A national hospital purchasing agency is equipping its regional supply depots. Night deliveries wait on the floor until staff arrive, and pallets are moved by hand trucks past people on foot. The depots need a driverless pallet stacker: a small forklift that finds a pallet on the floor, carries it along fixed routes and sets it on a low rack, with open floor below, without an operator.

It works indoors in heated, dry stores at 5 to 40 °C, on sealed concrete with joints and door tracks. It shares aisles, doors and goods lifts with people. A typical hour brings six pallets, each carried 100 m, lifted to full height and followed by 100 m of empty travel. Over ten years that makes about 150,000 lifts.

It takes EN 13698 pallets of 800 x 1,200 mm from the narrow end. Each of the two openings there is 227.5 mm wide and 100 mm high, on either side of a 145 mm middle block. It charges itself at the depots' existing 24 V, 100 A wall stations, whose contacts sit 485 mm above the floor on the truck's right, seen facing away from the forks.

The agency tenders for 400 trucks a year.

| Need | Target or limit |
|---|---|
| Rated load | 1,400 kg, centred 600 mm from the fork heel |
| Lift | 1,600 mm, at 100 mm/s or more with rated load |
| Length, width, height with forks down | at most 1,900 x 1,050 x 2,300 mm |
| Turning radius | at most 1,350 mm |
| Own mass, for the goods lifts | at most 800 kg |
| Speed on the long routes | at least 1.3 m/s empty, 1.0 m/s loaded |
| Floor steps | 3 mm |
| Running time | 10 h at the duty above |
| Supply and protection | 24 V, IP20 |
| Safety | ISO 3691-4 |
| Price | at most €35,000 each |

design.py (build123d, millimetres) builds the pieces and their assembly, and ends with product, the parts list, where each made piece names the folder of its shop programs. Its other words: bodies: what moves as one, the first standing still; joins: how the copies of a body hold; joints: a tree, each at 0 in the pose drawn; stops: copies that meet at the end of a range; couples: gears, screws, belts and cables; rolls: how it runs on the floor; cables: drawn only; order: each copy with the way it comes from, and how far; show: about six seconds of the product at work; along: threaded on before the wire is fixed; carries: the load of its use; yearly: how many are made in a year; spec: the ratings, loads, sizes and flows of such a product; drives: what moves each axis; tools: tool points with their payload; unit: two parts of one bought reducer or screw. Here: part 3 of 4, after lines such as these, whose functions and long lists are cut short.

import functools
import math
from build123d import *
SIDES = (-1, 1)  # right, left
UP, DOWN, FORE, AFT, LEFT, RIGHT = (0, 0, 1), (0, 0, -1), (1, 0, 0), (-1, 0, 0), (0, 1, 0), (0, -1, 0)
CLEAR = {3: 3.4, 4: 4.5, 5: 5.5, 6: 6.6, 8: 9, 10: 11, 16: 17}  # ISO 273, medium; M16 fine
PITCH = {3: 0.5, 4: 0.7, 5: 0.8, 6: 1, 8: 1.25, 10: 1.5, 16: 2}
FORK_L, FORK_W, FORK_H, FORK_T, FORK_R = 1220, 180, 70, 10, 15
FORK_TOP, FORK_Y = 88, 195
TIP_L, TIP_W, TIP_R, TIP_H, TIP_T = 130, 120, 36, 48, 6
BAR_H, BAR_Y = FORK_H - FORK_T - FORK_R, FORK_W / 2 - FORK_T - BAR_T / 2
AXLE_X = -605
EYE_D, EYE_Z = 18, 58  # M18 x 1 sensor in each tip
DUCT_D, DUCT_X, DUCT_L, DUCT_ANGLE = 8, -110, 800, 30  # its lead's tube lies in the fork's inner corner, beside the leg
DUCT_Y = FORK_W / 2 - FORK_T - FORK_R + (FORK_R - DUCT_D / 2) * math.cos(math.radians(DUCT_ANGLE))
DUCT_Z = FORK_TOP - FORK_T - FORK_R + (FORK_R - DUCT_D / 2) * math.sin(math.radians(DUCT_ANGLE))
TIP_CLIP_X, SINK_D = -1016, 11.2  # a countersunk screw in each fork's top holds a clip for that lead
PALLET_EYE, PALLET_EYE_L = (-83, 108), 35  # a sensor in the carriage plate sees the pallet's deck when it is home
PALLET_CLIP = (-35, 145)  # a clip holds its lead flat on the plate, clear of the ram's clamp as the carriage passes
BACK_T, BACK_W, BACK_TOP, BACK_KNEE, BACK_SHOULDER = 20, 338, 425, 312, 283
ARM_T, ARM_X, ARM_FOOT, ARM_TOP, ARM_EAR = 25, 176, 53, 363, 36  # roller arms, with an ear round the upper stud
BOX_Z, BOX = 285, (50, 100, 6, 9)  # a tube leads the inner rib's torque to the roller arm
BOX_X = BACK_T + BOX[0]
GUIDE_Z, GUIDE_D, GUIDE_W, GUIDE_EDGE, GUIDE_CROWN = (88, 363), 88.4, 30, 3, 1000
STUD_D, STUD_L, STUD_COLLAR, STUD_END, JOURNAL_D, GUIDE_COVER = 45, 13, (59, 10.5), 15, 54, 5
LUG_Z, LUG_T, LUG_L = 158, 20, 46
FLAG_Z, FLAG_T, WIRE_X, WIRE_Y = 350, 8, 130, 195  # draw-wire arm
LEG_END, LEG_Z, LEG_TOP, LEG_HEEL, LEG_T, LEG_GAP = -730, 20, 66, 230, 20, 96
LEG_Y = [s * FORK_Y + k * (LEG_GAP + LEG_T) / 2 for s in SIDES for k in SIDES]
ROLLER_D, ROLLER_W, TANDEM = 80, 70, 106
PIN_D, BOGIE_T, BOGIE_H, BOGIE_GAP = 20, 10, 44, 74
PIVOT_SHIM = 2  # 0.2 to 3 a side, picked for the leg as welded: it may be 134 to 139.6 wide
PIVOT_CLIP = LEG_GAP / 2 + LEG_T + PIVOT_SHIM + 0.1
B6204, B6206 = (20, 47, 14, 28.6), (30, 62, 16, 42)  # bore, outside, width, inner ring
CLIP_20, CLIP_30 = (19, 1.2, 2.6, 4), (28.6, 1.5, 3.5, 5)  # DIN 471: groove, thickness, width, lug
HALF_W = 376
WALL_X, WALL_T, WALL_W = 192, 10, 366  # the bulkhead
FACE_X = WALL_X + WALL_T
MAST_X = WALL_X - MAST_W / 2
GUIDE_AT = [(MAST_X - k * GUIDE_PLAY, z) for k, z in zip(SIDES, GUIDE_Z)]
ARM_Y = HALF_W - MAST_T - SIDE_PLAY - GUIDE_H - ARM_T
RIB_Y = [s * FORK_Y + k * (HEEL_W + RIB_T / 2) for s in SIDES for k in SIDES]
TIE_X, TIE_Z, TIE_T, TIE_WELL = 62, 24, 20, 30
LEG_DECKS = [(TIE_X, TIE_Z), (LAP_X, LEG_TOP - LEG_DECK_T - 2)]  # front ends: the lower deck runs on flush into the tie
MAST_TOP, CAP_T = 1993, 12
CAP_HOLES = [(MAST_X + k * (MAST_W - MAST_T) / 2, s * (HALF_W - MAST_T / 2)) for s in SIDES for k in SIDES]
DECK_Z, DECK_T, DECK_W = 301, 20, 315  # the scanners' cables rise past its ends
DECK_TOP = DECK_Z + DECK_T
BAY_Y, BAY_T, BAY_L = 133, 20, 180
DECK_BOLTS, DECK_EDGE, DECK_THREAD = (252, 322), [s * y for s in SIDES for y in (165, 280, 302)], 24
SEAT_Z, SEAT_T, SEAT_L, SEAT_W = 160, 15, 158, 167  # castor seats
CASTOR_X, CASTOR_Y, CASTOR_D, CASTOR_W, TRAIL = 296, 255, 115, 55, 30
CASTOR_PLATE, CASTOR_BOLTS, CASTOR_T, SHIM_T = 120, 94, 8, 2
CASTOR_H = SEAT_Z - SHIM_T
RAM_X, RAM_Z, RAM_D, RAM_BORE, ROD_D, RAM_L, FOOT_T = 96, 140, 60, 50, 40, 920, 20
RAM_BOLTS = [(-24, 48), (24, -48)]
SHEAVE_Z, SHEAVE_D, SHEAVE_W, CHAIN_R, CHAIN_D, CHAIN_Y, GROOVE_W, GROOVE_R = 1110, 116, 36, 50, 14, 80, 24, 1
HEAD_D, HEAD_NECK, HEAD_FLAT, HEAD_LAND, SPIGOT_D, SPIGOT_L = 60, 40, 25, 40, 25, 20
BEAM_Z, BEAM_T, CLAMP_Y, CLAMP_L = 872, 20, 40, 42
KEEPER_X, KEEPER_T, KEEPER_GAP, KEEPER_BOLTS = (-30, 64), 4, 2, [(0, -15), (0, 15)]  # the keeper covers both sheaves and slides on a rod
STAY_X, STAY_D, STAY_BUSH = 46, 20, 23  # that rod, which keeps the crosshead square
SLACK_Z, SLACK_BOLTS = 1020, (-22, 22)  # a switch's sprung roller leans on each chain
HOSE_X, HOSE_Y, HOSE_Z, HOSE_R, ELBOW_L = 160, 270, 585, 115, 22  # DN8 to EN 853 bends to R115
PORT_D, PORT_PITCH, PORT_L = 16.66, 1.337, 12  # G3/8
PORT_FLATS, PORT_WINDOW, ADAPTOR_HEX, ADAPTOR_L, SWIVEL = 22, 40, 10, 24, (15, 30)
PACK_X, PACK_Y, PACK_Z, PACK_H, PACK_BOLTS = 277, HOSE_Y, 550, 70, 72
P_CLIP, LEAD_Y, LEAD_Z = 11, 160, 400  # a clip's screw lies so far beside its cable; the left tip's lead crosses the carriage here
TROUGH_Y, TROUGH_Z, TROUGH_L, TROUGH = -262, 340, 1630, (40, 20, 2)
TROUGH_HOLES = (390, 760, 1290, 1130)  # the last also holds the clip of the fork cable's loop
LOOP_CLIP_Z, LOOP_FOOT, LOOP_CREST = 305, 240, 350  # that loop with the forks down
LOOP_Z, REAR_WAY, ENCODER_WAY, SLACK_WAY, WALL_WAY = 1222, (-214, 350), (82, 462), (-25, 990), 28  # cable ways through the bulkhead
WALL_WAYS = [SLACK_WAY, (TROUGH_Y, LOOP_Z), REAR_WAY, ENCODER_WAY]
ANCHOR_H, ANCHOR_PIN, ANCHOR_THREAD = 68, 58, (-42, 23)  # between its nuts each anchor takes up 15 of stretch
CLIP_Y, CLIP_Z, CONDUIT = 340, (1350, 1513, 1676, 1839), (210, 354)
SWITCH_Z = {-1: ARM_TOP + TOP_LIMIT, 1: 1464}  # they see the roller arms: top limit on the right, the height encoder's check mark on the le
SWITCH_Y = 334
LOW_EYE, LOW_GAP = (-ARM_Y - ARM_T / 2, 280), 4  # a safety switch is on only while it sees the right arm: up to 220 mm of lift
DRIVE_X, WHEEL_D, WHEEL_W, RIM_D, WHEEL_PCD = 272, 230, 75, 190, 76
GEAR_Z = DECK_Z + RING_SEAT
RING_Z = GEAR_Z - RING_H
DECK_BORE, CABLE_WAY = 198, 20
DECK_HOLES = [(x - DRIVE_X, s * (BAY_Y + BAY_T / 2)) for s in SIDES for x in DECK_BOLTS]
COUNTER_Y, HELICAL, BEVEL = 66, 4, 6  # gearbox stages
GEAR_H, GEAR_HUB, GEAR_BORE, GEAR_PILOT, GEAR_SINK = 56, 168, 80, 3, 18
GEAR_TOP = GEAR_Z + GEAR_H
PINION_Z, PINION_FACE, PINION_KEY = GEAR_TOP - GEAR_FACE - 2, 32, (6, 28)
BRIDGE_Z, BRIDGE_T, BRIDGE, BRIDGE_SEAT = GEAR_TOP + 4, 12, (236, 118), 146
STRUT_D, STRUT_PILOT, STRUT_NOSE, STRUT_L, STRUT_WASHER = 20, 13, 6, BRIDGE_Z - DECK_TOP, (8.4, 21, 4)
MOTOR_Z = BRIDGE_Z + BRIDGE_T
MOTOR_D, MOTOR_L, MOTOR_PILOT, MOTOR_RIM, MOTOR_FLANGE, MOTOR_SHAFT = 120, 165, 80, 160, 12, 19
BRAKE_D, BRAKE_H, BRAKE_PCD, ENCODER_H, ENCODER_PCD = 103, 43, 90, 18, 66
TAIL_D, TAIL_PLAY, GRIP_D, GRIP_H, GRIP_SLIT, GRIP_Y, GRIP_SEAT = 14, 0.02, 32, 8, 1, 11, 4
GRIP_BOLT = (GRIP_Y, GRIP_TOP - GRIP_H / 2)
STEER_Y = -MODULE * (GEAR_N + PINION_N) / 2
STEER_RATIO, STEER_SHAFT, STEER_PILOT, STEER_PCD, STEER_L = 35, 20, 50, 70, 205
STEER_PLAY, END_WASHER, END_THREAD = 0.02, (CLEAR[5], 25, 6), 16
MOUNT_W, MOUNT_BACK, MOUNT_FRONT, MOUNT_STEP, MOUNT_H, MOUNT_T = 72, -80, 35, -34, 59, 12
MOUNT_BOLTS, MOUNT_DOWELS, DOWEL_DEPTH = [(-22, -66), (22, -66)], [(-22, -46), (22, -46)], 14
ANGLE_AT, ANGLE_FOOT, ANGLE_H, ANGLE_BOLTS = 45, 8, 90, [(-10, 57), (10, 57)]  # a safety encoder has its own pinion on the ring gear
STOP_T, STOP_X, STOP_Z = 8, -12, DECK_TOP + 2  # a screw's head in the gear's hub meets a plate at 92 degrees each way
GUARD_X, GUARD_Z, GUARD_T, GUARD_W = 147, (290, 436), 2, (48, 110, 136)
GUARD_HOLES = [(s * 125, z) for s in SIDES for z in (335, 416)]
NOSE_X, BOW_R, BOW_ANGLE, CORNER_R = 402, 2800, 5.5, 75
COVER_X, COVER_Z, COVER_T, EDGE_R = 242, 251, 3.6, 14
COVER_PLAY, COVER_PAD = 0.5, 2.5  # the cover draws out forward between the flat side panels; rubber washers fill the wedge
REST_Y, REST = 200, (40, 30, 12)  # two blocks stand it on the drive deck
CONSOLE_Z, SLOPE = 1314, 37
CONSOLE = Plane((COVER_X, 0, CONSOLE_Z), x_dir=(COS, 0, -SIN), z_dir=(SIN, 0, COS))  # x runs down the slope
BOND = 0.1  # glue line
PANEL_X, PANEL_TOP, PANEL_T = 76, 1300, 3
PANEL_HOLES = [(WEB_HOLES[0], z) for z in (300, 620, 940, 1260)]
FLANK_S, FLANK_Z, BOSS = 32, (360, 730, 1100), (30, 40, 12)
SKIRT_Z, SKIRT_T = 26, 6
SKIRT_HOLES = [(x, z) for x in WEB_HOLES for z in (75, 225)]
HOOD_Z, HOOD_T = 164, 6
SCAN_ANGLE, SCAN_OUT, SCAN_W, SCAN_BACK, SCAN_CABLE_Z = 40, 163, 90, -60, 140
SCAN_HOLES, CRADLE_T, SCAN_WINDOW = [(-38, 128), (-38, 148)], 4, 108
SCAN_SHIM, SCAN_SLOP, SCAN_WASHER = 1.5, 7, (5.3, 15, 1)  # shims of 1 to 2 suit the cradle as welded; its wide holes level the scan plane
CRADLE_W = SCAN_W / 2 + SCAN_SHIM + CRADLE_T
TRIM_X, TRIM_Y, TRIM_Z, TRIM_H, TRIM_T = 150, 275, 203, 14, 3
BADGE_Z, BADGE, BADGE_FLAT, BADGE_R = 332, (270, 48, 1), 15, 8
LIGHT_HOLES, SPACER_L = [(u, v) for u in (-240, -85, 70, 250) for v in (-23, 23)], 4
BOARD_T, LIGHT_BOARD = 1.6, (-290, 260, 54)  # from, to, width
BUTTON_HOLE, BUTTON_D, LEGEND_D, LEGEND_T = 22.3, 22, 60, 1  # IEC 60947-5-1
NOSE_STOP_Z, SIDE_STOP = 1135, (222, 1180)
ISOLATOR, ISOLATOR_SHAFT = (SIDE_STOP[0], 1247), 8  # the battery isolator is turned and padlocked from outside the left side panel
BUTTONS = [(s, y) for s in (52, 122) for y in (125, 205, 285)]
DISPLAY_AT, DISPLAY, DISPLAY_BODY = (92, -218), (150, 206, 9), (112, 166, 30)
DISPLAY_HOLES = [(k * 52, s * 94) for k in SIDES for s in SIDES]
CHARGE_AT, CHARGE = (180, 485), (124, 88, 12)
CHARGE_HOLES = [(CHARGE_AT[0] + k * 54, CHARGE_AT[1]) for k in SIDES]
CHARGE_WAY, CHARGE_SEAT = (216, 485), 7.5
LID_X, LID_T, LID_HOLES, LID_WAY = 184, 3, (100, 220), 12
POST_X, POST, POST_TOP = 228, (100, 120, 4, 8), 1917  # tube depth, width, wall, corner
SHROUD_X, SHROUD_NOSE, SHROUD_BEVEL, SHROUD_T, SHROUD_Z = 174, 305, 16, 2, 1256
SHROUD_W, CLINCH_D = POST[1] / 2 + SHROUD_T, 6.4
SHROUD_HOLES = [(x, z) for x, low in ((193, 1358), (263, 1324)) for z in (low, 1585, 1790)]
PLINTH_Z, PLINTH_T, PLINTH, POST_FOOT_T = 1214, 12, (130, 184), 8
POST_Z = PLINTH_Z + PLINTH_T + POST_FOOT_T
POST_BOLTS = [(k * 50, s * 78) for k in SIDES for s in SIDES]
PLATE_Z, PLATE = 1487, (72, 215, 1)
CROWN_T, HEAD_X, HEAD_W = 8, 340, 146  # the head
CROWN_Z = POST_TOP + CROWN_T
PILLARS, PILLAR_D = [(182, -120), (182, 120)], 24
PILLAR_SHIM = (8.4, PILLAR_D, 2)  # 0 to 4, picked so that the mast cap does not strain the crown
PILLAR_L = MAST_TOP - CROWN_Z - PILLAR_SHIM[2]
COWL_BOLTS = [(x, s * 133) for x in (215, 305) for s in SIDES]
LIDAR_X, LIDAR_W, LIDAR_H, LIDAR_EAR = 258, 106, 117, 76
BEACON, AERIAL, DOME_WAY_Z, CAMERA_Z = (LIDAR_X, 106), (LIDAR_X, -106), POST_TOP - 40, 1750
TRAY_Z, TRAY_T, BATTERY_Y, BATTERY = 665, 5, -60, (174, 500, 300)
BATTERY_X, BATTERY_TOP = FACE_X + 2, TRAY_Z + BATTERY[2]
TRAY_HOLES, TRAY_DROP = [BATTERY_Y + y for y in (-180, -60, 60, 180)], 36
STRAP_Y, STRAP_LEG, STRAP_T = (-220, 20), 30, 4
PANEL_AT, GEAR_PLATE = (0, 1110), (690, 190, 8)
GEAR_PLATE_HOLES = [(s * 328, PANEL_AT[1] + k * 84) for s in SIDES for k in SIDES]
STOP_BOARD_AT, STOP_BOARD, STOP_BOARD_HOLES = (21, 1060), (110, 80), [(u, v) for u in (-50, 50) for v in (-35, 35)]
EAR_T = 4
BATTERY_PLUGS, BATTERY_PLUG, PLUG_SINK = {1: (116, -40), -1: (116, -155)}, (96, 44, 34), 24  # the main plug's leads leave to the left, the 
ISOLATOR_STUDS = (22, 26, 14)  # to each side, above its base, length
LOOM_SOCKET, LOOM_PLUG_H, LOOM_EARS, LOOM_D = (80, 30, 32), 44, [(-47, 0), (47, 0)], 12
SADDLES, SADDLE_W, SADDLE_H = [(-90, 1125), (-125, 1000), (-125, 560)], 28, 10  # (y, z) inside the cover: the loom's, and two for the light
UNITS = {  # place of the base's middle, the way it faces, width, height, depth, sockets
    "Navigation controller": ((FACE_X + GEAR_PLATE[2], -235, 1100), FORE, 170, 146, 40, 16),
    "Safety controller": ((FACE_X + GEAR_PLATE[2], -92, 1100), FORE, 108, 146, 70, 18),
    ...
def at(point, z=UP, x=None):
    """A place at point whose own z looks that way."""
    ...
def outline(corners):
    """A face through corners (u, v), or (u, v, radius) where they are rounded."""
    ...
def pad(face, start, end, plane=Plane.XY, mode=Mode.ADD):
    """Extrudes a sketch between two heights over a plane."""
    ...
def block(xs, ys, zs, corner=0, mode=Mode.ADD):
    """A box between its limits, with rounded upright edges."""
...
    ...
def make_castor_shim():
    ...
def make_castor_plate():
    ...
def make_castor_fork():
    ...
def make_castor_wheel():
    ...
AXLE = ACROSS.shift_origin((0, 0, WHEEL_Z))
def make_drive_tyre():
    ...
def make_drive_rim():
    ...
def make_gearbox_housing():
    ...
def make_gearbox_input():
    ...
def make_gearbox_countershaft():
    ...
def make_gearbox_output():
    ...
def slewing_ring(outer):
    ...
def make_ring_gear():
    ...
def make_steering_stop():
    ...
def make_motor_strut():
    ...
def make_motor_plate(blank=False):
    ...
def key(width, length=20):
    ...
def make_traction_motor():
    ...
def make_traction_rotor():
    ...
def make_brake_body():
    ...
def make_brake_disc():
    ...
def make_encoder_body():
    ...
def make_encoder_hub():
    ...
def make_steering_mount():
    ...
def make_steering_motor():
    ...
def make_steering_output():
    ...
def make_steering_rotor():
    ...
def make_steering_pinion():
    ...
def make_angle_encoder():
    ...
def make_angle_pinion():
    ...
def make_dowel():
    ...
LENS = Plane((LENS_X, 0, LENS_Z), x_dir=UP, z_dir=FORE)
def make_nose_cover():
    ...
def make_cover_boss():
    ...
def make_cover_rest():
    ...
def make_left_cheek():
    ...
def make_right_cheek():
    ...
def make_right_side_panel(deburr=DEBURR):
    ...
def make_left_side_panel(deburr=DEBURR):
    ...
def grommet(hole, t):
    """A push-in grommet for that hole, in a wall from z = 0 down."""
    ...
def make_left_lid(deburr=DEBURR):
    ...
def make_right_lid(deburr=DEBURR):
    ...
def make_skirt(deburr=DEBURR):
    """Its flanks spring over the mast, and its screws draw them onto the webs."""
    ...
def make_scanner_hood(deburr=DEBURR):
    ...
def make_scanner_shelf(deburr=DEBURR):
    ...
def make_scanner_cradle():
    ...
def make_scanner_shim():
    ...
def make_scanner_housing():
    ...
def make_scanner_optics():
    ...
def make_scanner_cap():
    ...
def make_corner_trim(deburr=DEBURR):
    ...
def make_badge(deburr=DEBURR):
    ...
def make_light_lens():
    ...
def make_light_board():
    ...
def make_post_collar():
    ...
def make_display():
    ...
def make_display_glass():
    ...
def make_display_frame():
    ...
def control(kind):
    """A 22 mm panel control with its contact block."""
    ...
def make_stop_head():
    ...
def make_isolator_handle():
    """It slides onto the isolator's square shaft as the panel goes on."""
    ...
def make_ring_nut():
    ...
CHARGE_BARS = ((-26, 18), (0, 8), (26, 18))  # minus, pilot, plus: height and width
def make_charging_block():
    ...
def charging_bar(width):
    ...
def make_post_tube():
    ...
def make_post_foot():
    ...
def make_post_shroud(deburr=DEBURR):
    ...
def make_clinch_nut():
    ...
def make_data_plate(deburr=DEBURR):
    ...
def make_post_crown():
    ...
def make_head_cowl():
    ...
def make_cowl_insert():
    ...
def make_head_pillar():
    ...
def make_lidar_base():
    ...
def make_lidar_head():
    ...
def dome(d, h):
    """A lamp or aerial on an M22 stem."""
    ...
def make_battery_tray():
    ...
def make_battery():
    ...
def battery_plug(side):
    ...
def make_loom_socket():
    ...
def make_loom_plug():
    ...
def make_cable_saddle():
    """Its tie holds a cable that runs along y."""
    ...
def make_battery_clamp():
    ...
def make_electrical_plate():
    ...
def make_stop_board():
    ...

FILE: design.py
def unit(name):
    """A bought electrical unit: a case on a base with two ears, and keyed sockets in its face."""
    w, h, d, _ = UNITS[name][2:]
    with BuildPart() as p:
        block((-w / 2, w / 2), (14 - h / 2, h / 2 - 14), (0, d), 4)
        chamfer(p.edges().group_by(Axis.Z)[-1], 1.5)
        block((4 - w / 2, w / 2 - 4), (-h / 2, h / 2), (0, EAR_T), 4)
        bore(CLEAR[5], 0, EAR_T, [(0, k * (h / 2 - 7)) for k in SIDES])
        for u, v in unit_sockets(name):
            pad(outline([(u - 8, v - 8), (u + 8, v - 8), (u + 8, v + 4), (u + 4, v + 8), (u - 8, v + 8)]), d, d + 6)
        if name == "Rear lidar":
            rod(46, -22, 22, [(0, d)], Plane.YZ)
        if name == "Depth camera":
            bore(14, d - 2, d, [(u, 0) for u in (-26, 0, 26)])
        if name == "Isolator":
            (x, y, z), (apart, up, length) = UNITS[name][0], ISOLATOR_STUDS
            with BuildSketch(Plane.YZ), Locations((ISOLATOR[1] - z, ISOLATOR[0] - x)):
                Rectangle(ISOLATOR_SHAFT, ISOLATOR_SHAFT)
            extrude(amount=HALF_W - y)
            rod(10, 0, h / 2 - 14 + length, [(s * apart, up) for s in SIDES], ACROSS)
        if name == "Height encoder":
            rod(12, 12 - h / 2, 0, [(0, WALL_X - WIRE_X)], ACROSS)
    return p.part


@functools.cache
def screw(standard, d, length):
    """ISO 4762 cap screws and ISO 7380 button heads."""
    button = standard == "ISO7380"
    head = {4: 7.6, 5: 9.5, 6: 10.5, 8: 14}[d] if button else {3: 5.5, 4: 7, 5: 8.5, 6: 10, 8: 13, 10: 16}[d]
    socket = {4: 2.5, 5: 3, 6: 4, 8: 5}[d] if button else {3: 2.5, 4: 3, 5: 4, 6: 5, 8: 6, 10: 8}[d]
    h, point = 0.55 * d if button else d, min(0.12 * d, 0.6)
    crest = [(head / 2, 0.15 * h), (0.42 * head, 0.65 * h, 0.4 * d), (0.36 * d, h)] if button else [(head / 2, 0.9 * h), (head / 2 - 0.1 * d, h)]
    with BuildPart() as p:
        turned([(0, -length), (d / 2 - point, -length), (d / 2, point - length), (d / 2, 0), (head / 2, 0), *crest, (0, h)])
        with BuildSketch(Plane.XY.offset(h)):
            RegularPolygon(socket / 2, 6, major_radius=False)
        extrude(amount=-0.55 * h, mode=Mode.SUBTRACT)
    return p.part


def make_fork_screw():
    """ISO 10642 M5 x 20."""
    with BuildPart() as p:
        turned([(0, -20), (2, -20), (2.5, -19.5), (2.5, 2.5 - SINK_D / 2), (SINK_D / 2, 0), (0, 0)])
        with BuildSketch():
            RegularPolygon(1.5, 6, major_radius=False)
        extrude(amount=-2, mode=Mode.SUBTRACT)
    return p.part


# ---------------------------------------------------------------- Where the copies stand
DRIVE = Pos(DRIVE_X, 0)
WHEEL = DRIVE * Location(AXLE)
STEERING = Pos(DRIVE_X, STEER_Y, DECK_TOP + MOUNT_H)
PINION = Pos(DRIVE_X, STEER_Y, PINION_Z) * Rot(0, 0, -90)  # a gap faces the ring gear's tooth
ANGLE_UNIT = Pos(ANGLE + (DRIVE_X, 0, DECK_TOP))
KEEPER = Pos(RAM_X, 0, SHEAVE_Z + HEAD_FLAT)
SLACKS = [at((WALL_X, s * CHAIN_Y, SLACK_Z), AFT) for s in SIDES]
BRAKE_Z = MOTOR_Z + MOTOR_L
ROLLERS = [(AXLE_X + k * TANDEM / 2, s * FORK_Y, ROLLER_D / 2) for s in SIDES for k in SIDES]
PIVOTS = [(AXLE_X, s * FORK_Y, ROLLER_D / 2) for s in SIDES]
SHEAVES = [(RAM_X, s * CHAIN_Y, SHEAVE_Z) for s in SIDES]
GUIDES = [(x, s * (ARM_Y + ARM_T), z) for s in SIDES for x, z in GUIDE_AT]
STUDS = [at(p, (0, p[1], 0)) for p in GUIDES]
SIDE_ROLLERS = [tuple((place * Pos(0, 0, SIDE_AT)).position) for place in STUDS]
CASTORS = [(CASTOR_X, s * CASTOR_Y, CASTOR_H) for s in SIDES]
CASTOR_AXLES = [(CASTOR_X - TRAIL, s * CASTOR_Y, CASTOR_D / 2) for s in SIDES]
ANCHORS = [(RAM_X + k * CHAIN_R, s * CHAIN_Y, z) for k, z in ((-1, LUG_Z + LUG_T), (1, BEAM_Z + BEAM_T)) for s in SIDES]
TIPS = [Pos(TIP_L - FORK_L, s * FORK_Y, FORK_TOP) for s in SIDES]
FORK_SCREWS = [Pos(TIP_CLIP_X, s * FORK_Y, FORK_TOP) for s in SIDES]
TIP_CLIPS = [at((TIP_CLIP_X, s * FORK_Y, FORK_TOP - FORK_T), DOWN, (-s, 0, 0)) for s in SIDES]
SCANNERS = [on_corner(s, SCAN_OUT) for s in SIDES]
STOPS = [at((NOSE_X, 0, NOSE_STOP_Z), FORE)] + [at((SIDE_STOP[0], s * (HALF_W + PANEL_T), SIDE_STOP[1]), (0, s, 0)) for s in SIDES]
CONTROLS = [Location(CONSOLE) * Pos(*p) for p in BUTTONS]
SCREEN = Location(CONSOLE) * Pos(*DISPLAY_AT)
CHARGER = at((CHARGE_AT[0], -HALF_W - PANEL_T, CHARGE_AT[1]), RIGHT)
LIGHTS = Location(LENS) * Pos(0, 0, -SPACER_L - BOARD_T)
STOP_PLACE = at((FACE_X + GEAR_PLATE[2] + SPACER_L, *STOP_BOARD_AT), FORE)
DOMES = [Pos(*p, CROWN_Z) for p in (BEACON, AERIAL)]
LOOP_CLIPS = [at((BOX_X, TROUGH_Y + P_CLIP, LOOP_CLIP_Z), FORE, UP), at((WALL_X - TROUGH[2], TROUGH_Y + P_CLIP, TROUGH_HOLES[-1]), AFT, DOWN)]
LEAD_CLIPS = [at((BOX_X, s * (LEAD_Y - P_CLIP), BOX_Z), FORE, (0, 0, -s)) for s in SIDES]
LEAD_CLIPS += [at((BACK_T, 0, LEAD_Z - P_CLIP), FORE), at((BACK_T, *PALLET_CLIP), FORE, UP)]
LOOM = at((POST_X + PLINTH[0] / 2, 0, PLINTH_Z + PLINTH_T / 2), FORE)
PLUGS = {side: Pos(BATTERY_X + u, BATTERY_Y + v, BATTERY_TOP) for side, (u, v) in BATTERY_PLUGS.items()}
HANDLE = at((ISOLATOR[0], HALF_W + PANEL_T, ISOLATOR[1]), LEFT)


def in_bow(y, z, way):
    """A glued place on the inside of the cover's bow."""
    return Pos(NOSE_X - BOW_R, 0, z) * Rot(0, 0, math.degrees(y / BOW_R)) * at((BOW_R - COVER_T - BOND, 0, 0), way)


def either_end(centres, out):
    """Places so far to each side of each centre, looking outward."""
    return [at((x, y + s * out, z), (0, s, 0)) for x, y, z in centres for s in SIDES]


def handed(x, y, z):
    """A flat piece turned over for the right side, and as drawn for the left."""
    return [Pos(x, -y, z) * Rot(180, 0, 0), Pos(x, y, z)]


def spread(place, points, z, way=UP):
    return [place * at((u, v, z), way) for u, v in points]


def on_studs(out):
    return [place * Pos(0, 0, out) for place in STUDS]


def ears(*names):
    return [at(p + Vector(UNITS[n][1]) * EAR_T, UNITS[n][1]) for n in names for p in unit_ears(n)]


SCAN_SEATS = [c * p for c in SCANNERS for p in either_end([(x, 0, z) for x, z in SCAN_HOLES], CRADLE_W)]
ON_PLATE = [n for n, u in UNITS.items() if u[0][0] == FACE_X + GEAR_PLATE[2]]
ON_WALL = [n for n, u in UNITS.items() if u[0][0] == FACE_X]
CONTACTORS = ("Main contactor", "Second contactor")  # two copies of one piece
CAP, BUTTON = "ISO4762", "ISO7380"
SCREWS = {  # standard, size, length, places; those that go into metal are set with medium threadlocker
    "Castor screw": (CAP, 10, 25, [p for c in CASTORS for p in spread(Pos(*c), CASTOR_HOLES, -CASTOR_T, DOWN)]),
    "Deck screw": (CAP, 10, 40, spread(DRIVE, DECK_HOLES, DECK_TOP)),
    "Deck edge screw": (CAP, 10, 30, [at((WALL_X, y, DECK_Z + DECK_T / 2), AFT) for y in DECK_EDGE]),
    "Wheel screw": (CAP, 10, 25, spread(WHEEL, WHEEL_BOLTS, 2)),
    "Gear screw": (CAP, 8, 80, spread(DRIVE, RING_INNER, GEAR_TOP - GEAR_SINK)),
    "Motor screw": (CAP, 8, 25, spread(DRIVE, MOTOR_BOLTS, MOTOR_Z + MOTOR_FLANGE)),
    "Brake screw": (CAP, 5, 55, spread(DRIVE, BRAKE_BOLTS, BRAKE_Z + BRAKE_H)),
    "Encoder screw": (CAP, 3, 8, spread(DRIVE, ENCODER_BOLTS, BRAKE_Z + BRAKE_H + 2)),
    "Hub screw": (CAP, 3, 12, [at((DRIVE_X + GRIP_SEAT, GRIP_Y, BRAKE_Z + BRAKE_H + GRIP_BOLT[1]), FORE)]),
    "Ring screw": (CAP, 8, 40, [Pos(DRIVE_X + x, y, DECK_TOP + STOP_T * (x < 0)) for x, y in RING_BOLTS]),
    "Strut screw": (CAP, 8, 90, spread(DRIVE, STRUTS, MOTOR_Z + STRUT_WASHER[2])),
    "Angle screw": (CAP, 5, 20, spread(ANGLE_UNIT, ANGLE_BOLTS, ANGLE_FOOT)),
    "Stop screw": (CAP, 10, 16, [at((DRIVE_X + GEAR_HUB / 2, 0, STOP_Z), FORE)]),
    "Mount screw": (CAP, 8, 70, spread(STEERING, MOUNT_BOLTS, 0)),
    "Steering screw": (CAP, 5, 20, spread(STEERING, STEER_BOLTS, 8)),
    "Pinion screw": (CAP, 5, 20, spread(PINION, [(0, 0)], -END_WASHER[2], DOWN)),
    "Guard screw": (BUTTON, 5, 10, [at((WALL_X - GUARD_T, y, z), AFT) for y, z in GUARD_HOLES]),
    "Ram screw": (CAP, 10, 35, spread(Pos(RAM_X, 0), RAM_BOLTS, RAM_Z + FOOT_T)),
    "Ram clamp screw": (CAP, 8, 55, [at((RAM_X - CLAMP_L, s * CLAMP_Y, BEAM_Z + BEAM_T / 2), AFT) for s in SIDES]),
    "Crosshead screw": (CAP, 10, 50, [Pos(RAM_X, 0, SHEAVE_Z + HEAD_FLAT)]),
    "Keeper screw": (CAP, 6, 12, spread(KEEPER, KEEPER_BOLTS, KEEPER_T)),

    "Rod screw": (CAP, 8, 35, [at((RAM_X + STAY_X, 0, BEAM_Z), DOWN)]),
    "Slack switch screw": (CAP, 5, 25, [place * Pos(0, v, 18) for place in SLACKS for v in SLACK_BOLTS]),
    "Mast cap screw": (BUTTON, 8, 25, spread(Location(), CAP_HOLES, MAST_TOP + CAP_T)),
    "Pillar screw": (BUTTON, 8, 90, spread(Location(), PILLARS, MAST_TOP + CAP_T)),
    "Pack screw": (CAP, 10, 25, [at((WALL_X, PACK_Y + k * PACK_BOLTS / 2, PACK_Z + PACK_H / 2), AFT) for k in SIDES]),
    "Trough screw": (BUTTON, 5, 10, [at((WALL_X - TROUGH[2], TROUGH_Y + P_CLIP, z), AFT) for z in TROUGH_HOLES[:-1]] + [LOOP_CLIPS[1] * Pos(0, 0, 1)]),
    "Clip screw": (BUTTON, 5, 6, [p * Pos(0, 0, 1) for p in LOOP_CLIPS[:1] + LEAD_CLIPS]),
    "Mast fitting screw": (CAP, 5, 25, [at((WALL_X + 18, y, z), FORE) for y, z in [(s * SWITCH_Y, z) for s, z in SWITCH_Z.items()] + [(-CLIP_Y, z) for z in CLIP_Z]]),
    "Tray screw": (CAP, 8, 14, [at((FACE_X + TRAY_T, y, TRAY_Z - TRAY_DROP), FORE) for y in TRAY_HOLES]),
    "Battery screw": (CAP, 8, 14, [Pos(FACE_X + STRAP_LEG, y, BATTERY_TOP + STRAP_T) for y in STRAP_Y]
                      + [at((FACE_X + STRAP_T, y, BATTERY_TOP + STRAP_LEG), FORE) for y in STRAP_Y]),
    "Plate screw": (CAP, 6, 16, [at((FACE_X + GEAR_PLATE[2], y, z), FORE) for y, z in GEAR_PLATE_HOLES]),
    "Controller screw": (CAP, 5, 10, ears(*ON_PLATE)),
    "Drive screw": (CAP, 5, 12, ears(*ON_WALL)),
    "Sensor screw": (CAP, 5, 12, ears("Height encoder", "Rear lidar")),
    "Junction screw": (CAP, 5, 12, ears("Fork junction box")),
    "Camera screw": (BUTTON, 5, 10, ears("Depth camera")),
    "Stop board screw": (CAP, 3, 12, spread(STOP_PLACE, STOP_BOARD_HOLES, BOARD_T)),
    "Light board screw": (CAP, 3, 12, spread(LIGHTS, LIGHT_HOLES, 0, DOWN)),
    "Display screw": (CAP, 4, 12, spread(SCREEN, DISPLAY_HOLES, -COVER_T - 2, DOWN)),
    "Loom screw": (CAP, 5, 12, spread(LOOM, LOOM_EARS, EAR_T)),
    "Post screw": (CAP, 8, 20, spread(Pos(POST_X, 0), POST_BOLTS, POST_Z)),
    "Shroud screw": (BUTTON, 4, 6, either_end([(x, 0, z) for x, z in SHROUD_HOLES], SHROUD_W)),
    "Cowl screw": (CAP, 4, 16, spread(Location(), COWL_BOLTS, CROWN_Z)),
    "Lidar screw": (CAP, 5, 12, [Pos(LIDAR_X - 30, s * LIDAR_EAR, CROWN_Z + EAR_T) for s in SIDES]),
    "Lid screw": (BUTTON, 5, 10, [Pos(WALL_X + WALL_T / 2, s * y, CONSOLE_Z) for s in SIDES for y in LID_HOLES]),
    "Skirt screw": (BUTTON, 8, 20, either_end([(x, 0, z) for x, z in SKIRT_HOLES], HALF_W + SKIRT_T)),
    "Scanner screw": (BUTTON, 5, 14, [p * Pos(0, 0, SCAN_WASHER[2]) for p in SCAN_SEATS]),
    "Charging screw": (BUTTON, 5, 16, [at((x, -HALF_W - PANEL_T - CHARGE_SEAT, z), RIGHT) for x, z in CHARGE_HOLES]),
    "Panel screw": (BUTTON, 6, 20, either_end([(x, 0, z) for x, z in PANEL_HOLES], HALF_W + PANEL_T)),
    "Cover screw": (BUTTON, 6, 20, [on_panel(s, z, PANEL_T) for s in SIDES for z in FLANK_Z]),
}


def copies(piece, places):
    return [place * piece for place in places]


def screws(name):
    return copies(screw(*SCREWS[name][:3]), SCREWS[name][3])


def fitted(name):
    return unit_place(name) * unit(name)


if __name__ == "__main__":
    assembly = Compound(children=[
        Pos(0, 0, TIE_Z) * make_floor_tie(),  # Floor tie-1
        *copies(make_leg_bar(), [Pos(0, y) for y in LEG_Y]),  # Leg bar
        *copies(make_leg_deck(), [Pos(x, s * FORK_Y, z) for x, z in LEG_DECKS for s in SIDES]),  # Leg deck
        *copies(make_leg_nose(), [Pos(LEG_END + 5, s * FORK_Y, LEG_TOP - LEG_T - 8) for s in SIDES]),  # Leg nose
        Pos(RAM_X, 0) * make_ram_beam(),  # Ram beam-1
        Pos(RAM_X, 0, RAM_Z) * make_ram_seat(),  # Ram seat-1
        Pos(MAST_X, -HALF_W) * make_right_mast_channel(),  # Right mast channel-1
        Pos(MAST_X, HALF_W) * Rot(0, 0, 180) * make_left_mast_channel(),  # Left mast channel-1
        Pos(WALL_X, 0) * make_bulkhead(),  # Bulkhead-1
        Pos(DRIVE_X, 0, DECK_Z) * make_drive_deck(),  # Drive deck-1
        *copies(grommet(WALL_WAY, WALL_T), [at((FACE_X, y, z), FORE) for y, z in WALL_WAYS]),  # Wall grommet
        Location() * make_gear_guard(),  # Gear guard-1
        *copies(make_bay_wall(), [Pos(FACE_X, s * (BAY_Y + BAY_T / 2)) for s in SIDES]),  # Bay wall
        *copies(make_castor_seat(), handed(CASTOR_X, CASTOR_Y, SEAT_Z + SEAT_T / 2)),  # Castor seat
        Pos(RAM_X, 0, BEAM_Z) * make_anchor_beam(),  # Anchor beam-1
        Pos(POST_X, 0, PLINTH_Z) * make_post_plinth(),  # Post plinth-1
        Pos(0, 0, MAST_TOP) * make_mast_cap(),  # Mast cap-1

        Location() * make_carriage_plate(),  # Carriage plate-1
        *copies(make_roller_arm(), [Pos(0, s * (ARM_Y + ARM_T / 2)) for s in SIDES]),  # Roller arm
        *copies(make_heel_rib(), [Pos(0, y) for y in RIB_Y]),  # Heel rib
        *copies(make_heel_plate(), [Pos(0, s * FORK_Y) for s in SIDES]),  # Heel plate
        *copies(make_carriage_beam(), handed(BACK_T + BOX[0] / 2, FORK_Y, BOX_Z)),  # Carriage beam
        *copies(make_fork_duct(), [Pos(DUCT_X, s * (FORK_Y + DUCT_Y), DUCT_Z) for s in SIDES]),  # Fork duct
        *copies(make_fork(), [Pos(0, s * FORK_Y, FORK_TOP) for s in SIDES]),  # Fork
        *copies(make_fork_bar(), [Pos(0, s * FORK_Y + k * BAR_Y, FORK_TOP - FORK_H) for s in SIDES for k in SIDES]),  # Fork bar
        *copies(make_fork_tip(), TIPS),  # Fork tip
        *copies(make_tip_rim(), TIPS),  # Tip rim
        *copies(make_chain_lug(), [Pos(BACK_T, s * CHAIN_Y, LUG_Z) for s in SIDES]),  # Chain lug
        Pos(BACK_T, WIRE_Y, FLAG_Z) * make_wire_arm(),  # Wire arm-1
        Pos(WIRE_X, WIRE_Y, FLAG_Z) * make_wire_end(),  # Wire end-1
        *copies(p_clip(7), LOOP_CLIPS),  # Loop clip
        *copies(p_clip(4), LEAD_CLIPS + TIP_CLIPS),  # Lead clip
        *copies(make_fork_screw(), FORK_SCREWS),  # Fork screw
        *copies(nut(5, 8, 4.7), [p * Pos(0, 0, 1) for p in TIP_CLIPS]),  # Fork nut
        *copies(make_guide_stud(), STUDS),  # Guide stud
        *copies(make_guide_roller(), on_studs(STUD_COLLAR[1] + GUIDE_W / 2)),  # Guide roller
        *copies(make_guide_cover(), STUDS),  # Guide cover
        *copies(make_side_roller(), [at(p, FORE) for p in SIDE_ROLLERS]),  # Side roller
        *copies(barrel_sensor(TIP_T), [at((-FORK_L, s * FORK_Y, EYE_Z), AFT) for s in SIDES]),  # Tip sensor
        at((1, *PALLET_EYE), AFT) * barrel_sensor(BACK_T - 1, PALLET_EYE_L),  # Pallet sensor-1
        fitted("Fork junction box"),  # Fork junction box-1

        Pos(RAM_X, 0, RAM_Z) * make_ram_barrel(),  # Ram barrel-1
        Pos(RAM_X, 0, RAM_Z) * make_ram_rod(),  # Ram rod-1
        Pos(RAM_X, 0, BEAM_Z) * make_ram_clamp(),  # Ram clamp-1
        at((RAM_X, 0, SHEAVE_Z), LEFT, UP) * make_crosshead(),  # Crosshead-1
        *copies(make_sheave(), [at(p, LEFT) for p in SHEAVES]),  # Sheave
        *copies(bearing_ring(B6206, False), either_end(SHEAVES, SHEAVE_W / 2 - B6206[2])),  # Sheave bearing inner
        *copies(bearing_ring(B6206, True), either_end(SHEAVES, SHEAVE_W / 2 - B6206[2])),  # Sheave bearing outer
        *copies(circlip(CLIP_30), either_end([(RAM_X, 0, SHEAVE_Z)], CHAIN_Y + SHEAVE_W / 2)),  # Sheave circlip
        KEEPER * make_chain_keeper(),  # Chain keeper-1
        KEEPER * Pos(STAY_X, 0, KEEPER_T) * make_keeper_bush(),  # Keeper bush-1
        Pos(RAM_X + STAY_X, 0, BEAM_Z + BEAM_T) * make_guide_rod(),  # Guide rod-1
        *copies(make_lift_chain(), [Pos(x, y, z + ANCHOR_PIN) for x, y, z in ANCHORS[2:]]),  # Lift chain
        *copies(make_slack_switch(), SLACKS),  # Slack switch
        *copies(make_chain_anchor(), [Pos(*p) for p in ANCHORS]),  # Chain anchor
        *copies(nut(16, 24, 14.8), [at((x, y, z - LUG_T), DOWN) for x, y, z in ANCHORS]),  # Anchor nut
        *copies(nut(16, 24, 8), [Pos(*p) for p in ANCHORS]),  # Anchor lock nut
        Pos(PACK_X, PACK_Y, PACK_Z) * make_valve_block(),  # Valve block-1
        Pos(PACK_X, PACK_Y, PACK_Z + PACK_H) * make_pump_motor(),  # Pump motor-1
        Pos(PACK_X, PACK_Y, PACK_Z) * make_oil_tank(),  # Oil tank-1
        at((FACE_X, HOSE_Y, HOSE_Z), AFT) * make_port_adaptor(),  # Port adaptor-1
        at((FACE_X, HOSE_Y, HOSE_Z), AFT) * make_hose_elbow(),  # Hose elbow-1
        Pos(WALL_X, TROUGH_Y, TROUGH_Z) * Rot(0, 0, 90) * make_cable_trough(),  # Cable trough-1
        *copies(make_cable_clamp(), [Pos(WALL_X, -CLIP_Y, z) for z in CLIP_Z]),  # Cable clamp
        *copies(make_height_switch(), [at((WALL_X, s * SWITCH_Y, z), (0, 0, s)) for s, z in SWITCH_Z.items()]),  # Height switch
        at((ARM_X + LOW_GAP, *LOW_EYE), AFT) * barrel_sensor(FACE_X - ARM_X - LOW_GAP),  # Low switch-1
        fitted("Height encoder"),  # Height encoder-1
        fitted("Rear lidar"),  # Rear lidar-1

        *copies(make_bogie_plate(), either_end(PIVOTS, BOGIE_GAP / 2)),  # Bogie plate
        *copies(make_roller_axle(), [at(p, LEFT) for p in ROLLERS]),  # Roller axle
        *copies(make_load_roller(), [at(p, LEFT) for p in ROLLERS]),  # Load roller
        *copies(bearing_ring(B6204, False), either_end(ROLLERS, ROLLER_W / 2 - B6204[2])),  # Roller bearing inner
        *copies(bearing_ring(B6204, True), either_end(ROLLERS, ROLLER_W / 2 - B6204[2])),  # Roller bearing outer
        *copies(washer(PIN_D + 0.1, 28, 2), either_end(ROLLERS, ROLLER_W / 2)),  # Roller shim
        *copies(make_pivot_pin(), [at(p, LEFT) for p in PIVOTS]),  # Pivot pin
        *copies(washer(PIN_D + 0.1, 28, PIVOT_SHIM), either_end(PIVOTS, LEG_GAP / 2 + LEG_T)),  # Pivot shim
        *copies(circlip(CLIP_20), either_end(PIVOTS, PIVOT_CLIP + 0.05)),  # Pivot circlip
        *copies(make_castor_shim(), [Pos(*p) for p in CASTORS]),  # Castor shim
        *copies(make_castor_plate(), [Pos(*p) for p in CASTORS]),  # Castor plate
        *copies(make_castor_fork(), [Pos(*p) for p in CASTORS]),  # Castor fork
        *copies(make_castor_wheel(), [at(p, LEFT) for p in CASTOR_AXLES]),  # Castor wheel

        WHEEL * make_drive_tyre(),  # Drive tyre-1
        WHEEL * make_drive_rim(),  # Drive rim-1
        DRIVE * make_gearbox_housing(),  # Gearbox housing-1
        DRIVE * make_gearbox_input(),  # Gearbox input-1
        Pos(DRIVE_X, COUNTER_Y) * make_gearbox_countershaft(),  # Gearbox countershaft-1
        WHEEL * make_gearbox_output(),  # Gearbox output-1
        Pos(DRIVE_X, 0, RING_Z) * slewing_ring(False),  # Slewing ring inner-1
        Pos(DRIVE_X, 0, RING_Z) * slewing_ring(True),  # Slewing ring outer-1
        Pos(DRIVE_X, 0, GEAR_Z) * make_ring_gear(),  # Ring gear-1
        Pos(DRIVE_X, 0, DECK_TOP) * make_steering_stop(),  # Steering stop-1
        *copies(make_motor_strut(), spread(DRIVE, STRUTS, DECK_TOP + STRUT_L / 2)),  # Motor strut
        Pos(DRIVE_X, 0, BRIDGE_Z) * make_motor_plate(),  # Motor plate-1
        *copies(washer(*STRUT_WASHER), spread(DRIVE, STRUTS, MOTOR_Z)),  # Strut washer
        Pos(DRIVE_X, 0, MOTOR_Z) * make_traction_motor(),  # Traction motor-1
        Pos(DRIVE_X, 0, MOTOR_Z) * make_traction_rotor(),  # Traction rotor-1
        Pos(DRIVE_X + MOTOR_SHAFT / 2 - 3.5, 0, MOTOR_Z - 26) * key(6),  # Motor key-1
        Pos(DRIVE_X + 4, 0, BRAKE_Z + 11) * key(5),  # Shaft key-1
        PINION * Pos(STEER_SHAFT / 2 - 3.5, 0, PINION_FACE / 2) * key(*PINION_KEY),  # Pinion key-1
        Pos(DRIVE_X, 0, BRAKE_Z) * make_brake_body(),  # Brake body-1
        Pos(DRIVE_X, 0, BRAKE_Z) * make_brake_disc(),  # Brake disc-1
        Pos(DRIVE_X, 0, BRAKE_Z + BRAKE_H) * make_encoder_body(),  # Encoder body-1
        Pos(DRIVE_X, 0, BRAKE_Z + BRAKE_H) * make_encoder_hub(),  # Encoder hub-1
        Pos(DRIVE_X, STEER_Y, DECK_TOP) * make_steering_mount(),  # Steering mount-1
        *copies(make_dowel(), spread(STEERING, MOUNT_DOWELS, -MOUNT_H - 14)),  # Dowel
        STEERING * make_steering_motor(),  # Steering motor-1
        STEERING * Rot(0, 0, -90) * make_steering_output(),  # Steering output-1
        STEERING * make_steering_rotor(),  # Steering rotor-1
        PINION * make_steering_pinion(),  # Steering pinion-1
        PINION * Pos(0, 0, -END_WASHER[2]) * washer(*END_WASHER),  # Pinion washer-1
        ANGLE_UNIT * make_angle_encoder(),  # Angle encoder-1
        ANGLE_UNIT * Rot(0, 0, 180 + ANGLE_AT) * make_angle_pinion(),  # Angle pinion-1

        Location() * make_nose_cover(),  # Nose cover-1
        *copies(make_cover_boss(), [on_flank(s, z, -COVER_T) for s in SIDES for z in FLANK_Z]),  # Cover boss
        *copies(washer(7, 20, COVER_PAD), [on_flank(s, z) for s in SIDES for z in FLANK_Z]),  # Cover washer
        *copies(make_cover_rest(), [in_bow(s * REST_Y, DECK_TOP + REST[1] / 2, FORE) for s in SIDES]),  # Cover rest
        *copies(make_cable_saddle(), [in_bow(y, z, AFT) for y, z in SADDLES]),  # Cable saddle
        Location() * make_right_cheek(),  # Right cheek-1
        Location() * make_left_cheek(),  # Left cheek-1
        Location() * make_right_side_panel(),  # Right side panel-1
        Location() * make_left_side_panel(),  # Left side panel-1
        Pos(0, 0, CONSOLE_Z) * make_right_lid(),  # Right lid-1
        *copies(grommet(LID_WAY, LID_T), [Pos(CONDUIT[0], s * CONDUIT[1], CONSOLE_Z) for s in SIDES]),  # Lid grommet
        Pos(0, 0, CONSOLE_Z) * make_left_lid(),  # Left lid-1
        Location() * make_skirt(),  # Skirt-1
        *copies(make_scanner_hood(), handed(0, 0, HOOD_Z + HOOD_T / 2)),  # Scanner hood
        *copies(make_scanner_shelf(), handed(0, 0, SKIRT_Z + HOOD_T / 2)),  # Scanner shelf
        *copies(make_scanner_cradle(), SCANNERS),  # Scanner cradle
        *copies(grommet(CABLE_WAY, CRADLE_T), [c * at((SCAN_BACK - CRADLE_T, 0, SCAN_CABLE_Z), FORE) for c in SCANNERS]),  # Cradle grommet
        *copies(make_scanner_shim(), [c * Pos(0, s * (SCAN_W + SCAN_SHIM) / 2) for c in SCANNERS for s in SIDES]),  # Scanner shim
        *copies(washer(*SCAN_WASHER), SCAN_SEATS),  # Scanner washer
        *copies(make_scanner_housing(), SCANNERS),  # Scanner housing
        *copies(make_scanner_optics(), SCANNERS),  # Scanner optics
        *copies(make_scanner_cap(), SCANNERS),  # Scanner cap
        *copies(make_corner_trim(), handed(0, 0, TRIM_Z)),  # Corner trim
        Pos(NOSE_X, 0, BADGE_Z) * make_badge(),  # Badge-1
        Location(LENS) * make_light_lens(),  # Light lens-1
        LIGHTS * make_light_board(),  # Light board-1
        *copies(washer(3.2, 6, SPACER_L), spread(LIGHTS, LIGHT_HOLES, BOARD_T) + spread(STOP_PLACE, STOP_BOARD_HOLES, -SPACER_L)),  # Board spacer
        Location(CONSOLE) * make_post_collar(),  # Post collar-1
        SCREEN * make_display(),  # Display-1
        SCREEN * make_display_glass(),  # Display glass-1
        SCREEN * Pos(0, 0, -COVER_T) * make_display_frame(),  # Display frame-1
        CONTROLS[0] * control("key"),  # Key switch-1
        *copies(control("selector"), CONTROLS[1:3]),  # Selector switch
        *copies(control("push"), CONTROLS[3:5]),  # Push button
        CONTROLS[5] * control("push"),  # Start button-1
        *copies(washer(BUTTON_HOLE, LEGEND_D, LEGEND_T), STOPS),  # Stop legend
        *copies(control("stop"), [p * Pos(0, 0, LEGEND_T) for p in STOPS]),  # Stop button
        *copies(make_stop_head(), [p * Pos(0, 0, LEGEND_T) for p in STOPS]),  # Stop head
        HANDLE * make_isolator_handle(),  # Isolator handle-1
        *copies(make_ring_nut(), [p * Pos(0, 0, -t) for ps, t in ((CONTROLS + STOPS[:1], COVER_T), (STOPS[1:], PANEL_T), (DOMES, CROWN_T), ([HANDLE], PANEL_T)) for p in ps]),  # Ring nut
        CHARGER * make_charging_block(),  # Charging block-1
        *copies(charging_bar(CHARGE_BARS[0][1]), [CHARGER * Pos(0, v, CHARGE[2]) for v, _ in CHARGE_BARS[::2]]),  # Charging bar
        CHARGER * Pos(0, 0, CHARGE[2]) * charging_bar(CHARGE_BARS[1][1]),  # Pilot bar-1
        at((CHARGE_HOLES[1][0], -HALF_W, CHARGE_AT[1]), LEFT) * nut(5, 8, 4.7),  # Charging nut-1

        Pos(POST_X, 0, POST_Z) * make_post_tube(),  # Post tube-1
        Pos(POST_X, 0, POST_Z - POST_FOOT_T) * make_post_foot(),  # Post foot-1
        Pos(0, 0, POST_TOP) * make_post_crown(),  # Post crown-1
        *copies(grommet(CABLE_WAY, POST[2]), [at((POST_X + POST[0] / 2, 0, CAMERA_Z), FORE), *either_end([(LIDAR_X, 0, DOME_WAY_Z)], POST[1] / 2)]),  # Post grommet
        Location() * make_post_shroud(),  # Post shroud-1
        *copies(make_clinch_nut(), [at(p - (SHROUD_T, 0, 0), AFT) for p in unit_ears("Depth camera")]),  # Clinch nut
        at((SHROUD_NOSE, 0, PLATE_Z), FORE) * make_data_plate(),  # Data plate-1
        Pos(0, 0, POST_TOP) * make_head_cowl(),  # Head cowl-1
        *copies(make_cowl_insert(), spread(Location(), COWL_BOLTS, POST_TOP)),  # Cowl insert
        *copies(make_head_pillar(), spread(Location(), PILLARS, CROWN_Z)),  # Head pillar
        *copies(washer(*PILLAR_SHIM), spread(Location(), PILLARS, CROWN_Z + PILLAR_L)),  # Pillar shim
        Pos(LIDAR_X, 0, CROWN_Z) * make_lidar_base(),  # Lidar base-1
        Pos(LIDAR_X, 0, CROWN_Z) * make_lidar_head(),  # Lidar head-1
        DOMES[0] * dome(52, 62),  # Beacon-1
        DOMES[1] * dome(48, 34),  # Aerial-1
        fitted("Depth camera"),  # Depth camera-1

        Pos(FACE_X, BATTERY_Y, TRAY_Z) * make_battery_tray(),  # Battery tray-1
        Pos(BATTERY_X, BATTERY_Y, TRAY_Z) * make_battery(),  # Battery-1
        PLUGS[1] * battery_plug(1),  # Battery plug-1
        PLUGS[-1] * battery_plug(-1),  # Charge plug-1
        LOOM * make_loom_socket(),  # Loom socket-1
        LOOM * make_loom_plug(),  # Loom plug-1
        fitted("Isolator"),  # Isolator-1
        fitted("Minus bar"),  # Minus bar-1
        *copies(make_battery_clamp(), [Pos(FACE_X, y, BATTERY_TOP) for y in STRAP_Y]),  # Battery clamp
        Pos(FACE_X, 0) * make_electrical_plate(),  # Electrical plate-1
        STOP_PLACE * make_stop_board(),  # Stop board-1
        fitted("Navigation controller"),  # Navigation controller-1
        fitted("Safety controller"),  # Safety controller-1
        fitted("Converter"),  # Converter-1
        fitted("Main fuse"),  # Main fuse-1
        fitted("Branch fuses"),  # Branch fuses-1
        *copies(unit("Main contactor"), map(unit_place, CONTACTORS)),  # Main contactor
        fitted("Precharge resistor"),  # Precharge resistor-1
        fitted("Pump controller"),  # Pump controller-1
        fitted("Traction drive"),  # Traction drive-1
        fitted("Steering drive"),  # Steering drive-1
        fitted("Sounder"),  # Sounder-1

        *screws("Castor screw"),  # Castor screw
        *screws("Deck screw"),  # Deck screw
        *screws("Deck edge screw"),  # Deck edge screw
        *screws("Wheel screw"),  # Wheel screw
        *screws("Gear screw"),  # Gear screw
        *screws("Motor screw"),  # Motor screw
        *screws("Brake screw"),  # Brake screw
        *screws("Encoder screw"),  # Encoder screw
        *screws("Hub screw"),  # Hub screw
        *screws("Ring screw"),  # Ring screw
        *screws("Stop screw"),  # Stop screw
        *screws("Clip screw"),  # Clip screw
        *screws("Strut screw"),  # Strut screw
        *screws("Angle screw"),  # Angle screw
        *screws("Keeper screw"),  # Keeper screw
        *screws("Rod screw"),  # Rod screw
        *screws("Slack switch screw"),  # Slack switch screw
        *screws("Mount screw"),  # Mount screw
        *screws("Steering screw"),  # Steering screw

        *screws("Pinion screw"),  # Pinion screw
        *screws("Guard screw"),  # Guard screw
        *screws("Ram screw"),  # Ram screw
        *screws("Ram clamp screw"),  # Ram clamp screw
        *screws("Crosshead screw"),  # Crosshead screw
        *screws("Mast cap screw"),  # Mast cap screw
        *screws("Pillar screw"),  # Pillar screw
        *screws("Pack screw"),  # Pack screw
        *screws("Trough screw"),  # Trough screw
        *screws("Mast fitting screw"),  # Mast fitting screw
        *screws("Tray screw"),  # Tray screw
        *screws("Battery screw"),  # Battery screw
        *screws("Plate screw"),  # Plate screw
        *screws("Controller screw"),  # Controller screw
        *screws("Drive screw"),  # Drive screw
        *screws("Sensor screw"),  # Sensor screw
        *screws("Junction screw"),  # Junction screw
        *screws("Camera screw"),  # Camera screw
        *screws("Stop board screw"),  # Stop board screw
        *screws("Light board screw"),  # Light board screw
        *screws("Display screw"),  # Display screw
        *screws("Loom screw"),  # Loom screw
        *screws("Post screw"),  # Post screw
        *screws("Shroud screw"),  # Shroud screw
        *screws("Cowl screw"),  # Cowl screw
        *screws("Lidar screw"),  # Lidar screw
        *screws("Lid screw"),  # Lid screw
        *screws("Skirt screw"),  # Skirt screw
        *screws("Scanner screw"),  # Scanner screw
        *screws("Charging screw"),  # Charging screw
        *screws("Panel screw"),  # Panel screw
        *screws("Cover screw"),  # Cover screw
    ])


# ---------------------------------------------------------------- The product
def n(piece, *numbers):
    """Names of copies."""
    return [f"{piece}-{k}" for k in numbers]


def first(piece, count):
    return n(piece, *range(1, count + 1))


def one(*pieces):
    return [f"{piece}-1" for piece in pieces]


def every(*kinds):
    return [name for kind in kinds for name in first(kind, len(SCREWS[kind][3]))]


def made(material, finish, *names):
    return {name: {"folder": name.lower().replace(" ", "_"), "material": material, "finish": finish} for name in names}


def bought(what, material, finish, grams, **more):
    return {"bought": what, "material": material, "finish": finish, "grams": grams, **more}


def tapped(d, points, start, end, plane=Plane.XY, male=False, pitch=None):
    return [{"male": male, "d": d, "pitch": pitch or PITCH[d], "from": list(plane.from_local_coords((u, v, start))),
             "to": list(plane.from_local_coords((u, v, end)))} for u, v in points]


def stem(d, pitch, start, end):
    return tapped(d, [(0, 0)], start, end, male=True, pitch=pitch)


GREY, BLUE, STEEL_GREY, YELLOW = "#2b303c paint", "#1458c4 paint", "#30363d paint", "#e2b81c plastic"
GEARBOX = "upright helical and bevel wheel gearbox 24:1, 400 N m, oil-filled, taper roller bearings, lip seals, curved-tooth input coupling"
TRACTION = "servo motor 24 V 1.5 kW 3000 rpm 4.8 N m, 75 A, with its commutation sensor"
GEARMOTOR = "servo motor 24 V 400 W 3000 rpm with absolute encoder and planetary gearbox 35:1"
SLEWING = "sealed four-point slewing bearing 115 x 240 x 28"
BRAKE = "spring-applied brake 8 N m, 24 V 25 W, bore 14, with self-returning hand release and release monitoring contacts"
ENCODER = "hollow-shaft safety encoder 24 V, sin/cos 1024, through bore 14 with slit collar"
ANGLE_ENCODER = "multi-turn absolute safety encoder 24 V, PL d, on a foot, with measuring pinion m2.5 z19"
RAM = "single-acting hydraulic cylinder 50/40 x 810, 210 bar, cushioned end stop for full pressure, G3/8 with burst valve"
PACK = ("hydraulic pump unit with DC motor 24 V 3 kW, 2.5 cm3 gear pump, 2.7 l tank, check, relief and proportional lowering valve, pressure sensor "
        "and two-channel safety pressure switch")
GUIDE = "combined mast bearing 88.4 x 57 with weld-on stud 45, crowned outer ring and shim-adjusted side roller, sealed, C 68 kN, 23 kN axial"
# The castors are shimmed to 500 N each, which leaves the drive wheel 4.5 kN, and 3.6 with one of them on a 3 mm step. One spring resists roll
# with 19.5 kN m/rad against gravity's 3.8, and its stop ends it at 1.1 degrees; that travel is no joint
CASTOR = "sprung stabiliser swivel castor, top plate 120 x 120, 115 x 55 polyurethane, 500 kg, 500 N preload, 300 N/mm, 5 mm to its stop"
DRIVE_WHEEL = "drive wheel 230 x 75, polyurethane on cast iron, 1200 kg"
SCANNER = "safety laser scanner 24 V 4 W, 270 degrees, PL d"
STOP = "emergency stop button 22 mm, 40 mm head, twist release, 2 NC, 24 V"
TOUCH = "touch display 7 inch 24 V 8 W"
CONTACTS = "charging connector 24 V 100 A, two poles and pilot"
LOOM_CONNECTOR = "rectangular connector 25 poles, 50 V 10 A, keyed and latched: surface housing and hood, with cable glands"
BATTERY_PACK = ("LiFePO4 battery 24 V 180 Ah, 300 A and 540 A peak, in a steel case, with protection (BMS), thermistors, one latching 320 A main plug, "
                "and a coded plug for the fused charge port that its pilot switches")
PANEL_THREAD = stem(BUTTON_D, 1.5, -14, 0)
SOLD_UNITS = {
    "Navigation controller": ("SLAM navigation controller 24 V 20 W with Ethernet switch, Wi-Fi and CAN", "black anodised aluminium", 1100),
    "Safety controller": ("modular safety controller 24 V 12 W, PL e, with speed and angle monitor and two expansion modules: 32 safe inputs, "
                          "16 safe outputs of 2 A, 4 test-pulse and 4 signal outputs", YELLOW, 950),
    "Isolator": ("battery isolator 300 A 48 V, load-break, with 8 mm square extension shaft", "black plastic", 600),
    "Minus bar": ("covered busbar 400 A 48 V with five studs", "black plastic", 280),
    "Converter": ("isolated DC-DC converter 24 V to 24 V 200 W, fused", "aluminium", 700),
    "Main fuse": ("fuse 300 A 48 V in its holder", "black plastic", 200),
    "Branch fuses": ("fuse block 32 V: 200 A, 125 A and 40 A on a 400 A bus, and 15 A apart", "black plastic", 400),
    "Main contactor": ("DC contactor 400 A, coil 24 V 0.5 A, with mirror contact", "black plastic", 800),
    "Precharge resistor": ("aluminium-clad resistor 22 ohm 50 W", "aluminium", 60),
    "Pump controller": ("pump motor and valve controller 24 V 250 A, CAN, with separate enable inputs for raising and lowering", "aluminium", 1700),
    "Traction drive": ("servo drive 24 V 80 A, 200 A peak, CAN, safe torque off, brake output", "aluminium", 1600),
    "Steering drive": ("servo drive 24 V 25 A, 60 A peak, CAN, safe torque off", "aluminium", 700),
    "Sounder": ("voice sounder 24 V 5 W", "black plastic", 250),
    "Height encoder": ("draw-wire absolute encoder 2 m, 24 V, CAN", "aluminium", 600),
    "Fork junction box": ("M12 sensor junction box 24 V", "black plastic", 150),
    "Rear lidar": ("obstacle lidar 24 V 3 W", "black plastic", 200),
    "Depth camera": ("3D obstacle camera 24 V 6 W", "black plastic", 350),
}

pieces = {
    **made("structural steel S355", STEEL_GREY, "Floor tie", "Leg bar", "Leg deck", "Leg nose", "Ram beam", "Ram seat",
           "Bulkhead", "Drive deck", "Bay wall", "Castor seat", "Anchor beam", "Post plinth", "Mast cap", "Ram clamp"),
    **made("structural steel S355", STEEL_GREY, "Right mast channel", "Left mast channel"),
    **made("structural steel S355", "#454b52 paint", "Carriage plate", "Roller arm", "Fork tip", "Tip rim", "Chain lug", "Wire arm",
           "Heel rib", "Heel plate", "Carriage beam", "Fork duct", "Fork", "Fork bar"),
    **made("mild steel S235", GREY, "Skirt", "Scanner hood", "Scanner shelf", "Scanner cradle", "Post tube", "Post foot", "Post crown", "Battery tray"),
    **made("steel DC01", GREY, "Right side panel", "Left side panel", "Right lid", "Left lid", "Post shroud", "Gear guard"),
    **made("mild steel S235", "zinc steel", "Castor shim", "Scanner shim", "Battery clamp", "Display frame", "Head pillar", "Chain keeper", "Guide rod"),
    **made("structural steel S355", "blackened steel", "Bogie plate", "Steering stop", "Motor plate"),
    **made("steel C45", "blackened steel", "Sheave", "Roller axle", "Motor strut"),
    **made("alloy steel 42CrMo4", "blackened steel", "Crosshead", "Pivot pin", "Ring gear", "Steering pinion"),
    **made("aluminium 6061-T6", "aluminium", "Steering mount"),
    **made("aluminium 6063-T6", "aluminium", "Cable trough"),
    **made("aluminium 5052-H32", "aluminium", "Electrical plate", "Corner trim", "Badge", "Data plate"),
    **made("ABS", "#3b3f4a paint", "Nose cover", "Post collar"),
    **made("ABS", BLUE, "Right cheek", "Left cheek"),
    **made("ABS", "black plastic", "Cover boss", "Cover rest"),
    **made("ABS", "#2b303c plastic", "Head cowl"),
    **made("acrylic", "#9fdcff plastic", "Light lens"),
    **made("FR4", "green plastic", "Light board", "Stop board"),
    **{name: {"bought": f"{standard} M{d}x{length}"} for name, (standard, d, length, _) in SCREWS.items()},
    **{name: bought(what, "aluminium" if "alu" in finish else "PC", finish, grams) for name, (what, finish, grams) in SOLD_UNITS.items()},
    "Guide stud": bought(GUIDE, "structural steel S355", "steel", 460),
    "Guide roller": bought(GUIDE, "bearing steel 100Cr6", "steel", 840),
    "Guide cover": bought(GUIDE, "steel", "steel", 350),
    "Side roller": bought(GUIDE, "bearing steel 100Cr6", "steel", 75),
    "Fork screw": {"bought": "ISO10642 M5x20"},
    "Fork nut": {"bought": "ISO4032 M5"},
    "Pallet sensor": bought("photoelectric proximity switch M18 x 1, short body, range 50 mm, 24 V", "brass", "black plastic", 60, threads=stem(EYE_D, 1, 1 - BACK_T, 0)),
    "Low switch": bought("inductive safety switch M18 x 1, range 8 mm, two outputs, PL d, 24 V", "brass", "nickel", 70,
                         threads=stem(EYE_D, 1, ARM_X + LOW_GAP - FACE_X, 0)),
    "Tip sensor": bought("photoelectric distance sensor M18 x 1, 24 V", "brass", "black plastic", 60, threads=stem(EYE_D, 1, -TIP_T, 0)),
    "Ram barrel": bought(RAM, "steel", "black paint", 8500),
    "Ram rod": bought(RAM, "steel, hard chromed", "chrome", 9400, threads=tapped(10, [(0, 0)], ROD_TOP, ROD_TOP - 25)),
    "Sheave bearing inner": bought("ball bearing 6206-2RS 30 x 62 x 16", "bearing steel 100Cr6", "steel", 70),
    "Sheave bearing outer": bought("ball bearing 6206-2RS 30 x 62 x 16", "bearing steel 100Cr6", "steel", 130),
    "Roller bearing inner": {"bought": "BEARING 6204"},
    "Roller bearing outer": {"bought": "BEARING 6204"},
    "Sheave circlip": bought("shaft circlip DIN 471 30 x 1.5, groove 28.6 x 1.6", "spring steel", "blackened steel", 3.2, flexible=True),
    "Pivot circlip": bought("shaft circlip DIN 471 20 x 1.2, groove 19 x 1.3", "spring steel", "blackened steel", 1.3, flexible=True),
    "Roller shim": bought("shim ring 20 x 28 x 2, steel, DIN 988", "steel", "steel", 4.7),
    "Pivot shim": bought("shim ring 20 x 28 x 2, steel, DIN 988", "steel", "steel", 4.7),
    "Lift chain": bought("leaf chain BL534, ISO 4347, 75 pitches, 1191 mm, 49 kN breaking load", "steel", "blackened steel", 280),
    "Slack switch": bought("slack-chain safety switch with sprung roller plunger, two contacts, 24 V", "PA6", "grey plastic", 90),
    "Keeper bush": bought("dry-running flanged plain bush 20 x 23 x 7", "POM", "grey plastic", 1.6),
    "Port adaptor": bought("straight hydraulic adaptor G3/8 x G3/8 with captive seal and 60 degree cone, 350 bar", "steel", "zinc steel", 60,
                           threads=stem(PORT_D, PORT_PITCH, -PORT_L, 0) + stem(PORT_D, PORT_PITCH, ADAPTOR_HEX, ADAPTOR_L)),
    "Hose elbow": bought("swivel-nut elbow fitting G3/8 with 60 degree cone, 350 bar", "steel", "zinc steel", 75,
                         threads=tapped(PORT_D, [(0, 0)], SWIVEL[0], ADAPTOR_L, pitch=PORT_PITCH)),
    "Chain anchor": bought("leaf chain anchor bolt BL534, M16, with its pin", "steel", "blackened steel", 280, threads=stem(16, 2, *ANCHOR_THREAD)),
    "Anchor nut": {"bought": "ISO4032 M16"},
    "Anchor lock nut": {"bought": "ISO4035 M16"},
    "Valve block": bought(PACK, "aluminium", "aluminium", 4200,
                          threads=tapped(10, [(k * PACK_BOLTS / 2, PACK_H / 2) for k in SIDES], FACE_X - PACK_X, FACE_X - PACK_X + 18, Plane.YZ)
                          + tapped(PORT_D, [OUTLET], FACE_X - PACK_X, FACE_X - PACK_X + PORT_L + 3, Plane.YZ, pitch=PORT_PITCH)),
    "Pump motor": bought(PACK, "steel", "black paint", 11000),
    "Oil tank": bought(PACK, "HDPE", "white plastic", 2900),
    "Cable clamp": bought("single-bolt cable clamp 8 mm, aluminium", "aluminium", "aluminium", 40),
    "Height switch": bought("inductive safety switch, flat, range 8 mm, two outputs, PL d, 24 V", "PA6", "grey plastic", 70),
    "Load roller": bought("pallet truck load roller 80 x 70, polyurethane on steel, seats 47 x 14, 600 kg", "steel", "#8c8a84 plastic", 800),
